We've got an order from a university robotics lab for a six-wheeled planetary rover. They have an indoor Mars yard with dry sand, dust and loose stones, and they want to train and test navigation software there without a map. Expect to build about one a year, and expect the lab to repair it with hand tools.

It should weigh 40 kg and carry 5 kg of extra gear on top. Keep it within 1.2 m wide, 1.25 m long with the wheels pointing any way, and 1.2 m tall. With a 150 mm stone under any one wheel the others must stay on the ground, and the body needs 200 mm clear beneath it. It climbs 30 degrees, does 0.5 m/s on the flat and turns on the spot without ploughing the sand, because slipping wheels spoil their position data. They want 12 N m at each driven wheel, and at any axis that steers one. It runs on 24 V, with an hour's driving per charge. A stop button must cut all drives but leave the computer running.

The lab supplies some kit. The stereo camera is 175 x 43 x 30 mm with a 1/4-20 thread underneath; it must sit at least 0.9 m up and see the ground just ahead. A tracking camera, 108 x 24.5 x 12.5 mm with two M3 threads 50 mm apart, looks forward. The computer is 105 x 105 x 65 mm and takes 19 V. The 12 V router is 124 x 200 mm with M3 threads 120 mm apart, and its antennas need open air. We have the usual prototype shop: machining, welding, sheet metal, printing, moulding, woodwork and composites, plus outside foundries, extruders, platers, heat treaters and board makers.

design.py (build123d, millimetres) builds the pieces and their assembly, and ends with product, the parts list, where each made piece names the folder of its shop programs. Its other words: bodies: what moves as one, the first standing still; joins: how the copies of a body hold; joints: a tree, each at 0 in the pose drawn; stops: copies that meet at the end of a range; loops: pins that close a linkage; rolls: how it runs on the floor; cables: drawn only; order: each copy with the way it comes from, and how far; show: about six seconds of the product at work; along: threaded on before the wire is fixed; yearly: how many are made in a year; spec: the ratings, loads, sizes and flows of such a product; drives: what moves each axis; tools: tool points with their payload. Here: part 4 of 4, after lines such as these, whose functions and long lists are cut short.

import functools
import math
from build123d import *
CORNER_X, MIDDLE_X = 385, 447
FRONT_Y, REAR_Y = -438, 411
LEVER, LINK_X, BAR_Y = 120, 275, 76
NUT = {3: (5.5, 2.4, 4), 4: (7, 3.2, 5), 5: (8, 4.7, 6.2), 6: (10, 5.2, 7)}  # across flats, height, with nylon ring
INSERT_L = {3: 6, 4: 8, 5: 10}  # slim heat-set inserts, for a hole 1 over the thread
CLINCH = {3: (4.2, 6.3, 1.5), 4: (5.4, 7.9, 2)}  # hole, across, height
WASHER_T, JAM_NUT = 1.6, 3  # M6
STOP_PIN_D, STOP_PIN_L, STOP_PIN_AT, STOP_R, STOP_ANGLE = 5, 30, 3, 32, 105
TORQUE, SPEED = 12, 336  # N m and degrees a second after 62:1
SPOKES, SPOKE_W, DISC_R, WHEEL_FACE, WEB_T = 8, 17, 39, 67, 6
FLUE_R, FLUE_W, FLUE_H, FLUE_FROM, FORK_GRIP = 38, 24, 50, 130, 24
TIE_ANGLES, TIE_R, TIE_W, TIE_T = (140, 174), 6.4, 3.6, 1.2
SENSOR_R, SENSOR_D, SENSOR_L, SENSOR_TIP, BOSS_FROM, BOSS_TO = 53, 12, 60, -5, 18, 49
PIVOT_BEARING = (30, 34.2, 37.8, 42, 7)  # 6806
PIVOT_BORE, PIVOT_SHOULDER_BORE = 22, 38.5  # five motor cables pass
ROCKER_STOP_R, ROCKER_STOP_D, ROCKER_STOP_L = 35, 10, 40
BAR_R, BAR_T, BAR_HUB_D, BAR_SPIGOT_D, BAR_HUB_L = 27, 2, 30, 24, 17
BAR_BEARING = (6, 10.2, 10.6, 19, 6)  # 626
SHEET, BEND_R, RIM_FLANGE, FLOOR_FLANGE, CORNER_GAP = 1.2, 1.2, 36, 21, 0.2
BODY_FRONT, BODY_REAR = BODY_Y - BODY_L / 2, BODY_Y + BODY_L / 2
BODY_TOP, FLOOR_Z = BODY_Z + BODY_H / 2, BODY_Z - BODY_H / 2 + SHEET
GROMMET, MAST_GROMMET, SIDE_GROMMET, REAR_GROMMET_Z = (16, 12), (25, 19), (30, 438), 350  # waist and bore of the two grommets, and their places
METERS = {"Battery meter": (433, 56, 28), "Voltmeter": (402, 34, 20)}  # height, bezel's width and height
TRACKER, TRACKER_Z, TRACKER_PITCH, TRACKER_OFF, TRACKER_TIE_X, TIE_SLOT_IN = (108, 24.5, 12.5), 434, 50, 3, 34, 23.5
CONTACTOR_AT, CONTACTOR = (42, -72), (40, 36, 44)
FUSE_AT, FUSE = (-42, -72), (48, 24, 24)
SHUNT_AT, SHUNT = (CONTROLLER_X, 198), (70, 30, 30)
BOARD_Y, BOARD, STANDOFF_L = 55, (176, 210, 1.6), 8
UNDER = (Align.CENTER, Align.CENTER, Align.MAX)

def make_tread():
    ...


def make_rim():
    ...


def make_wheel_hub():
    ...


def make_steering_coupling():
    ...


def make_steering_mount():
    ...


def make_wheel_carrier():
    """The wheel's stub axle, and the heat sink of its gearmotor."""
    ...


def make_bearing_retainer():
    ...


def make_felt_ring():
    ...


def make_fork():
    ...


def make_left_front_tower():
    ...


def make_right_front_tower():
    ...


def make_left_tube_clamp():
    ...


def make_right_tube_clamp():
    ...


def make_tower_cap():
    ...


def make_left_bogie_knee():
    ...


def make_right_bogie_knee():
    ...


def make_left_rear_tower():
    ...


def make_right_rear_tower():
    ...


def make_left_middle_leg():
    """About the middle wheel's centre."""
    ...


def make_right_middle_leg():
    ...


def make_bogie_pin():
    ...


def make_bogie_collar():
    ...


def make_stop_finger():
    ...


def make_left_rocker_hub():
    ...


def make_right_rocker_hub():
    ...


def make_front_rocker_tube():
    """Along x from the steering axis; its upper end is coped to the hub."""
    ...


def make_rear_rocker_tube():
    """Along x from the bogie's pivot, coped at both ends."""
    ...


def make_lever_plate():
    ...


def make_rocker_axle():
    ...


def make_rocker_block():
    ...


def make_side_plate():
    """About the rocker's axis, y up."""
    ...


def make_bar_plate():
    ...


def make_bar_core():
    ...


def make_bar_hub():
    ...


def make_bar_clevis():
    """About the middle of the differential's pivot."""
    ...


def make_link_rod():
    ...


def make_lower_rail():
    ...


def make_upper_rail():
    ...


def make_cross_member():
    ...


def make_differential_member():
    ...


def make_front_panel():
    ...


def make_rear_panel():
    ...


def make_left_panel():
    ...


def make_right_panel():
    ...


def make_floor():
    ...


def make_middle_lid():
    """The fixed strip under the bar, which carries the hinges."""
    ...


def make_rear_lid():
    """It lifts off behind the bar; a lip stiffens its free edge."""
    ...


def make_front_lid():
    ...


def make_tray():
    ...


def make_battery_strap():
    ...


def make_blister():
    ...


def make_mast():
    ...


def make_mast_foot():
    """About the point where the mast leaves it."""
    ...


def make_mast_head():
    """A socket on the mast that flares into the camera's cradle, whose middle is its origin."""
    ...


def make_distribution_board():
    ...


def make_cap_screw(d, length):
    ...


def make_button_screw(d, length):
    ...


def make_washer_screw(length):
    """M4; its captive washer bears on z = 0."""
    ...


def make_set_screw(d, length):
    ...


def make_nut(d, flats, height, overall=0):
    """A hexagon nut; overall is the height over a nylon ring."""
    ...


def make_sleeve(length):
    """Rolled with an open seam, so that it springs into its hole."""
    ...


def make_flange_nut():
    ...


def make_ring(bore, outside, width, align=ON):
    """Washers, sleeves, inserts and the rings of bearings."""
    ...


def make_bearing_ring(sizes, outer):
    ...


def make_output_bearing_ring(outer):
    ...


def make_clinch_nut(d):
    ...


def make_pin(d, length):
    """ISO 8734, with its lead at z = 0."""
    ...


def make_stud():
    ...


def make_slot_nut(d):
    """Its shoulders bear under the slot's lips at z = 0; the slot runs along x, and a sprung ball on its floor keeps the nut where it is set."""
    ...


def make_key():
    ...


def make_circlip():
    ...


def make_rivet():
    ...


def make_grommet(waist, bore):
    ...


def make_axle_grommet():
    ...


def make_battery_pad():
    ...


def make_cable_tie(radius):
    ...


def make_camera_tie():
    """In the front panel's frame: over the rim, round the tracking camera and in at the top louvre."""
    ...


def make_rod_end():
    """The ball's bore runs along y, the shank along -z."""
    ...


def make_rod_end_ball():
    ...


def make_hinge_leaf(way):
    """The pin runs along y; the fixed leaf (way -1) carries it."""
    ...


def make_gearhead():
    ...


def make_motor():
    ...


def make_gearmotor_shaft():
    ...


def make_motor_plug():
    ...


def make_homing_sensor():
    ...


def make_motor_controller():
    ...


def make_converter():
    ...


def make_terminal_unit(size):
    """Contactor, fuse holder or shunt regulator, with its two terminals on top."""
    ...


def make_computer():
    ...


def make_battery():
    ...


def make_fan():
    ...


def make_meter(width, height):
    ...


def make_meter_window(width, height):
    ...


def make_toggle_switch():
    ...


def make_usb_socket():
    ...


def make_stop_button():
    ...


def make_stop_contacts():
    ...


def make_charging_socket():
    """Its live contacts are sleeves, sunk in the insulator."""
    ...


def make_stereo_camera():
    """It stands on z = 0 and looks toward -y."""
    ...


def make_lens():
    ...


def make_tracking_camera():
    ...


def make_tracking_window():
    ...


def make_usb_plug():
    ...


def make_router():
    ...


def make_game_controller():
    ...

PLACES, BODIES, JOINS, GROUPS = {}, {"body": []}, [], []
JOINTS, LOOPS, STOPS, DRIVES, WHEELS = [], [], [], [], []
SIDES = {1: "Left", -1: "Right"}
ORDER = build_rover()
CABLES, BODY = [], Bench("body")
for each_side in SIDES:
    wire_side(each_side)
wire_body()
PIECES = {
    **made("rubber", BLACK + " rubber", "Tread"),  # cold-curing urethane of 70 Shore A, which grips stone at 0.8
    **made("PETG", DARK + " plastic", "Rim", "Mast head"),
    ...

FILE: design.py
def steering(centre):
    """Ackermann angles for a turn about x = centre on the middle axle; 0 spins on the spot."""
    return {f"{hand.lower()} {end} steering": round(math.degrees(math.atan(y / (side * CORNER_X - centre))), 1) for side, hand in SIDES.items() for end, y in (("front", FRONT_Y), ("rear", REAR_Y))}


def copies(name, piece):
    return [place * piece for place in PLACES[name]]


if __name__ == "__main__":
    assembly = Compound(children=[
        *copies("Tread", make_tread()),  # Tread
        *copies("Rim", make_rim()),  # Rim

        *copies("Mast head", make_mast_head()),  # Mast head
        *copies("Fork", make_fork()),  # Fork
        *copies("Tower cap", make_tower_cap()),  # Tower cap
        *copies("Bar core", make_bar_core()),  # Bar core
        *copies("Bar clevis", make_bar_clevis()),  # Bar clevis
        *copies("Blister", make_blister()),  # Blister
        *copies("Mast foot", make_mast_foot()),  # Mast foot
        *copies("Left front tower", make_left_front_tower()),  # Left front tower
        *copies("Right front tower", make_right_front_tower()),  # Right front tower
        *copies("Left tube clamp", make_left_tube_clamp()),  # Left tube clamp
        *copies("Right tube clamp", make_right_tube_clamp()),  # Right tube clamp
        *copies("Left bogie knee", make_left_bogie_knee()),  # Left bogie knee
        *copies("Right bogie knee", make_right_bogie_knee()),  # Right bogie knee
        *copies("Left rear tower", make_left_rear_tower()),  # Left rear tower
        *copies("Right rear tower", make_right_rear_tower()),  # Right rear tower
        *copies("Left middle leg", make_left_middle_leg()),  # Left middle leg
        *copies("Right middle leg", make_right_middle_leg()),  # Right middle leg
        *copies("Wheel hub", make_wheel_hub()),  # Wheel hub
        *copies("Steering coupling", make_steering_coupling()),  # Steering coupling
        *copies("Steering mount", make_steering_mount()),  # Steering mount
        *copies("Wheel carrier", make_wheel_carrier()),  # Wheel carrier
        *copies("Bearing retainer", make_bearing_retainer()),  # Bearing retainer
        *copies("Bogie pin", make_bogie_pin()),  # Bogie pin
        *copies("Bogie collar", make_bogie_collar()),  # Bogie collar
        *copies("Stop finger", make_stop_finger()),  # Stop finger
        *copies("Front rocker tube", make_front_rocker_tube()),  # Front rocker tube
        *copies("Rear rocker tube", make_rear_rocker_tube()),  # Rear rocker tube
        *copies("Lever plate", make_lever_plate()),  # Lever plate
        *copies("Bar hub", make_bar_hub()),  # Bar hub
        *copies("Mast", make_mast()),  # Mast
        *copies("Left rocker hub", make_left_rocker_hub()),  # Left rocker hub
        *copies("Right rocker hub", make_right_rocker_hub()),  # Right rocker hub
        *copies("Rocker block", make_rocker_block()),  # Rocker block
        *copies("Side plate", make_side_plate()),  # Side plate
        *copies("Bar plate", make_bar_plate()),  # Bar plate
        *copies("Lower rail", make_lower_rail()),  # Lower rail
        *copies("Upper rail", make_upper_rail()),  # Upper rail
        *copies("Cross member", make_cross_member()),  # Cross member
        *copies("Differential member", make_differential_member()),  # Differential member
        *copies("Front panel", make_front_panel()),  # Front panel
        *copies("Rear panel", make_rear_panel()),  # Rear panel
        *copies("Left panel", make_left_panel()),  # Left panel
        *copies("Right panel", make_right_panel()),  # Right panel
        *copies("Floor", make_floor()),  # Floor
        *copies("Front lid", make_front_lid()),  # Front lid
        *copies("Middle lid", make_middle_lid()),  # Middle lid
        *copies("Rear lid", make_rear_lid()),  # Rear lid
        *copies("Tray", make_tray()),  # Tray
        *copies("Battery strap", make_battery_strap()),  # Battery strap
        *copies("Rocker axle", make_rocker_axle()),  # Rocker axle
        *copies("Link rod", make_link_rod()),  # Link rod
        *copies("Felt ring", make_felt_ring()),  # Felt ring
        *copies("Distribution board", make_distribution_board()),  # Distribution board
        *copies("Cap screw M3x10", make_cap_screw(3, 10)),  # Cap screw M3x10
        *copies("Cap screw M3x12", make_cap_screw(3, 12)),  # Cap screw M3x12
        *copies("Cap screw M3x30", make_cap_screw(3, 30)),  # Cap screw M3x30
        *copies("Cap screw M4x12", make_cap_screw(4, 12)),  # Cap screw M4x12
        *copies("Cap screw M5x10", make_cap_screw(5, 10)),  # Cap screw M5x10
        *copies("Cap screw M5x25", make_cap_screw(5, 25)),  # Cap screw M5x25
        *copies("Cap screw M5x35", make_cap_screw(5, 35)),  # Cap screw M5x35
        *copies("Washer screw M4x12", make_washer_screw(12)),  # Washer screw M4x12
        *copies("Washer screw M4x30", make_washer_screw(30)),  # Washer screw M4x30
        *copies("Washer screw M4x50", make_washer_screw(50)),  # Washer screw M4x50
        *copies("Washer screw M4x55", make_washer_screw(55)),  # Washer screw M4x55
        *copies("Button screw M3x6", make_button_screw(3, 6)),  # Button screw M3x6
        *copies("Button screw M3x8", make_button_screw(3, 8)),  # Button screw M3x8
        *copies("Button screw M3x25", make_button_screw(3, 25)),  # Button screw M3x25
        *copies("Button screw M4x6", make_button_screw(4, 6)),  # Button screw M4x6
        *copies("Button screw M4x8", make_button_screw(4, 8)),  # Button screw M4x8
        *copies("Button screw M4x25", make_button_screw(4, 25)),  # Button screw M4x25
        *copies("Button screw M5x12", make_button_screw(5, 12)),  # Button screw M5x12
        *copies("Button screw M5x14", make_button_screw(5, 14)),  # Button screw M5x14
        *copies("Button screw M5x30", make_button_screw(5, 30)),  # Button screw M5x30
        *copies("Button screw M6x30", make_button_screw(6, 30)),  # Button screw M6x30
        *copies("Lock nut M3", make_nut(3, *NUT[3])),  # Lock nut M3
        *copies("Lock nut M4", make_nut(4, *NUT[4])),  # Lock nut M4
        *copies("Lock nut M5", make_nut(5, *NUT[5])),  # Lock nut M5
        *copies("Lock nut M6", make_nut(6, *NUT[6])),  # Lock nut M6
        *copies("Insert M3", make_ring(3, 4, INSERT_L[3], UNDER)),  # Insert M3
        *copies("Insert M4", make_ring(4, 5, INSERT_L[4], UNDER)),  # Insert M4
        *copies("Insert M5", make_ring(5, 6, INSERT_L[5], UNDER)),  # Insert M5
        *copies("Clinch nut M3", make_clinch_nut(3)),  # Clinch nut M3
        *copies("Clinch nut M4", make_clinch_nut(4)),  # Clinch nut M4
        *copies("Output bearing outer ring", make_output_bearing_ring(True)),  # Output bearing outer ring
        *copies("Output bearing inner ring", make_output_bearing_ring(False)),  # Output bearing inner ring
        *copies("Bearing 626 outer ring", make_bearing_ring(BAR_BEARING, True)),  # Bearing 626 outer ring
        *copies("Bearing 626 inner ring", make_bearing_ring(BAR_BEARING, False)),  # Bearing 626 inner ring
        *copies("Slot nut M4", make_slot_nut(4)),  # Slot nut M4
        *copies("Slot nut M5", make_slot_nut(5)),  # Slot nut M5
        *copies("Pivot bolt", make_cap_screw(6, 60)),  # Pivot bolt
        *copies("Homing target", make_cap_screw(4, 8)),  # Homing target
        *copies("Set screw", make_set_screw(6, 8)),  # Set screw
        *copies("Jam nut", make_nut(6, NUT[6][0], JAM_NUT)),  # Jam nut
        *copies("Washer M6", make_ring(6.4, 12, WASHER_T)),  # Washer M6
        *copies("Standoff", make_ring(3, CLINCH[3][0], STANDOFF_L)),  # Standoff
        *copies("Stud", make_stud()),  # Stud
        *copies("Steering stop pin", make_pin(STOP_PIN_D, STOP_PIN_L)),  # Steering stop pin
        *copies("Rocker stop pin", make_pin(ROCKER_STOP_D, ROCKER_STOP_L)),  # Rocker stop pin
        *copies("Camera screw", make_cap_screw(6.35, 15.9)),  # Camera screw
        *copies("Flange nut M4", make_flange_nut()),  # Flange nut M4
        *copies("Rim sleeve", make_sleeve(WEB_T)),  # Rim sleeve
        *copies("Fork sleeve", make_sleeve(FORK_GRIP)),  # Fork sleeve
        *copies("Key", make_key()),  # Key
        *copies("Circlip", make_circlip()),  # Circlip
        *copies("Rivet", make_rivet()),  # Rivet
        *copies("Bearing spacer", make_ring(6.2, 8.5, BAR_HUB_L - 2 * BAR_BEARING[4])),  # Bearing spacer
        *copies("Camera spacer", make_ring(3.2, 6, TRACKER_OFF)),  # Camera spacer
        *copies("Grommet", make_grommet(*GROMMET)),  # Grommet
        *copies("Mast grommet", make_grommet(*MAST_GROMMET)),  # Mast grommet
        *copies("Axle grommet", make_axle_grommet()),  # Axle grommet
        *copies("Battery pad", make_battery_pad()),  # Battery pad
        *copies("Lead tie", make_cable_tie(4.5)),  # Lead tie
        *copies("Bundle tie", make_cable_tie(PIVOT_BORE / 2)),  # Bundle tie
        *copies("Cable tie", make_cable_tie(TIE_R)),  # Cable tie
        *copies("Camera tie", make_camera_tie()),  # Camera tie
        *copies("Bearing 6806 outer ring", make_bearing_ring(PIVOT_BEARING, True)),  # Bearing 6806 outer ring
        *copies("Bearing 6806 inner ring", make_bearing_ring(PIVOT_BEARING, False)),  # Bearing 6806 inner ring
        *copies("Rod end", make_rod_end()),  # Rod end
        *copies("Rod end ball", make_rod_end_ball()),  # Rod end ball
        *copies("Fixed hinge leaf", make_hinge_leaf(-1)),  # Fixed hinge leaf
        *copies("Moving hinge leaf", make_hinge_leaf(1)),  # Moving hinge leaf
        *copies("Gearhead", make_gearhead()),  # Gearhead
        *copies("Motor", make_motor()),  # Motor
        *copies("Gearmotor shaft", make_gearmotor_shaft()),  # Gearmotor shaft
        *copies("Motor plug", make_motor_plug()),  # Motor plug
        *copies("Homing sensor", make_homing_sensor()),  # Homing sensor
        *copies("Sensor nut", make_nut(SENSOR_D, 15, 2.5)),  # Sensor nut
        *copies("Motor controller", make_motor_controller()),  # Motor controller
        *copies("Converter 12 V", make_converter()),  # Converter 12 V
        *copies("Converter 19 V", make_converter()),  # Converter 19 V
        *copies("Contactor", make_terminal_unit(CONTACTOR)),  # Contactor
        *copies("Main fuse", make_terminal_unit(FUSE)),  # Main fuse
        *copies("Shunt regulator", make_terminal_unit(SHUNT)),  # Shunt regulator
        *copies("Computer", make_computer()),  # Computer
        *copies("Battery", make_battery()),  # Battery
        *copies("Fan", make_fan()),  # Fan
        *copies("Battery meter", make_meter(*METERS["Battery meter"][1:])),  # Battery meter
        *copies("Voltmeter", make_meter(*METERS["Voltmeter"][1:])),  # Voltmeter
        *copies("Battery meter window", make_meter_window(*METERS["Battery meter"][1:])),  # Battery meter window
        *copies("Voltmeter window", make_meter_window(*METERS["Voltmeter"][1:])),  # Voltmeter window
        *copies("Toggle switch", make_toggle_switch()),  # Toggle switch
        *copies("Toggle nut", make_nut(6, 8, 2)),  # Toggle nut
        *copies("USB socket", make_usb_socket()),  # USB socket
        *copies("Stop button", make_stop_button()),  # Stop button
        *copies("Stop button nut", make_ring(22, 29, 6)),  # Stop button nut
        *copies("Stop contacts", make_stop_contacts()),  # Stop contacts
        *copies("Charging socket", make_charging_socket()),  # Charging socket
        *copies("Charging socket nut", make_nut(16, 18, 2)),  # Charging socket nut
        *copies("Stereo camera", make_stereo_camera()),  # Stereo camera
        *copies("Lens", make_lens()),  # Lens
        *copies("Tracking camera", make_tracking_camera()),  # Tracking camera
        *copies("Tracking window", make_tracking_window()),  # Tracking window
        *copies("USB plug", make_usb_plug()),  # USB plug
        *copies("Router", make_router()),  # Router
        *copies("Game controller", make_game_controller()),  # Game controller
    ])

product = {
    "name": "Six-wheeled rocker-bogie planetary research rover",
    "yearly": 1,
    "pieces": PIECES,
    "bodies": BODIES,
    "joins": JOINS,
    "joints": JOINTS,
    "stops": STOPS,
    "loops": LOOPS,
    "drives": DRIVES,
    "tools": [{"on": "Rear lid-1", "at": [0, (BAR_Y + BODY_REAR) / 2, BODY_TOP + SHEET], "payload_kg": 5}],
    "rolls": {"along": [0, -1, 0], "wheels": WHEELS},
    # Rails
    #   Battery, 24 V 60 A: lithium pack with protection board, 50 A main fuse, 6 mm2 silicone leads with lugs on the board's 85 A screw posts.
    #   Charging, 5 A: from the rear socket, whose contacts can't be touched, through a 7.5 A fuse on the board.
    #   Motors, 24 V 11 A up a slope of 35 degrees: through the 80 A contactor, then a 10 A fuse and a 1.5 mm2 pair to each controller.
    #     Each controller is limited to the 4.4 A that give the gearhead's 12 N m, so 44 A is the peak.
    #     Braking power (150 W at most) that a full or parted battery can't take goes to the shunt regulator, on a fused pair of its own.
    #   Switched, 24 V 3 A: 5 A fuse beside the battery's post, and the top toggle; feeds converters, meters, the controllers' logic and the stop loop.
    #   19 V 5 A from its converter: computer, 1.6 A.   12 V 5 A from its converter: router (red lead) and two fans, 1.3 A.
    #   5 V from the computer's USB ports: stereo camera (lead in the mast), tracking camera (blue lead), service socket.
    # Drives: each of the ten motors has its own controller and one pale cable with three 0.75 mm2 phases, Hall, encoder, thermistor and homing cores.
    #   Five pass each hollow rocker axle; three of them go on through the bogie pin, in braided sleeves. They are drawn in one by one with their plugs on,
    #   and steered round the corners through the open ends of hub and pin. A controller lowers its current before the motor's case passes 65 C.
    # Homing: each steering sensor's black lead joins its motor's plug and reaches that controller's input.
    # Bus: a blue cable runs from the computer through all controllers, with the CAN pair (120 ohms at each end), logic supply and torque off.
    #   The white lead is the router's network; its plug is crimped on after threading.
    # Stop: the middle toggle and the stop button's NC contact lie in series and feed torque off, the contactor's coil and six braking relays.
    #   A stop, or any loss of power, cuts all ten drives, and the relays fall back and short each wheel motor's phases: the rover stands on a gentle slope,
    #   and creeps at about 30 mm/s on 35 degrees. Computer, bus and encoders stay live through a stop, so the steering needs no new homing.
    # Start: the closed loop charges the motor rail through 22 ohms, and the contactor follows after a second. The lowest toggle starts the computer.
    "cables": CABLES,
    "order": ORDER,
    "show": [
        {"move": {"roll": 450}, "seconds": 1.5},
        {"move": steering(-825), "seconds": 0.8},
        {"move": steering(0), "seconds": 1},
        {"move": {**steering(math.inf), "roll": 500}, "seconds": 0.7},
        {"move": {"roll": 750, "right rocker": -8, "right bogie": 20, "left bogie": -2}, "seconds": 1.2},
        {"move": {"roll": 1000, "right rocker": 6, "right bogie": -24, "left bogie": 4}, "seconds": 1.2},
        {"move": {"roll": 1200, "right rocker": 0, "right bogie": 0, "left bogie": 0}, "seconds": 1},
    ],
    "spec": {
        "size": [1030, 1050, None],
        "grams": 40000,
        "volts": 24,
        "loads": [{"joint": joint, "newton_metres": TORQUE} for joint in ("left front wheel", "left front steering")],
    },
}
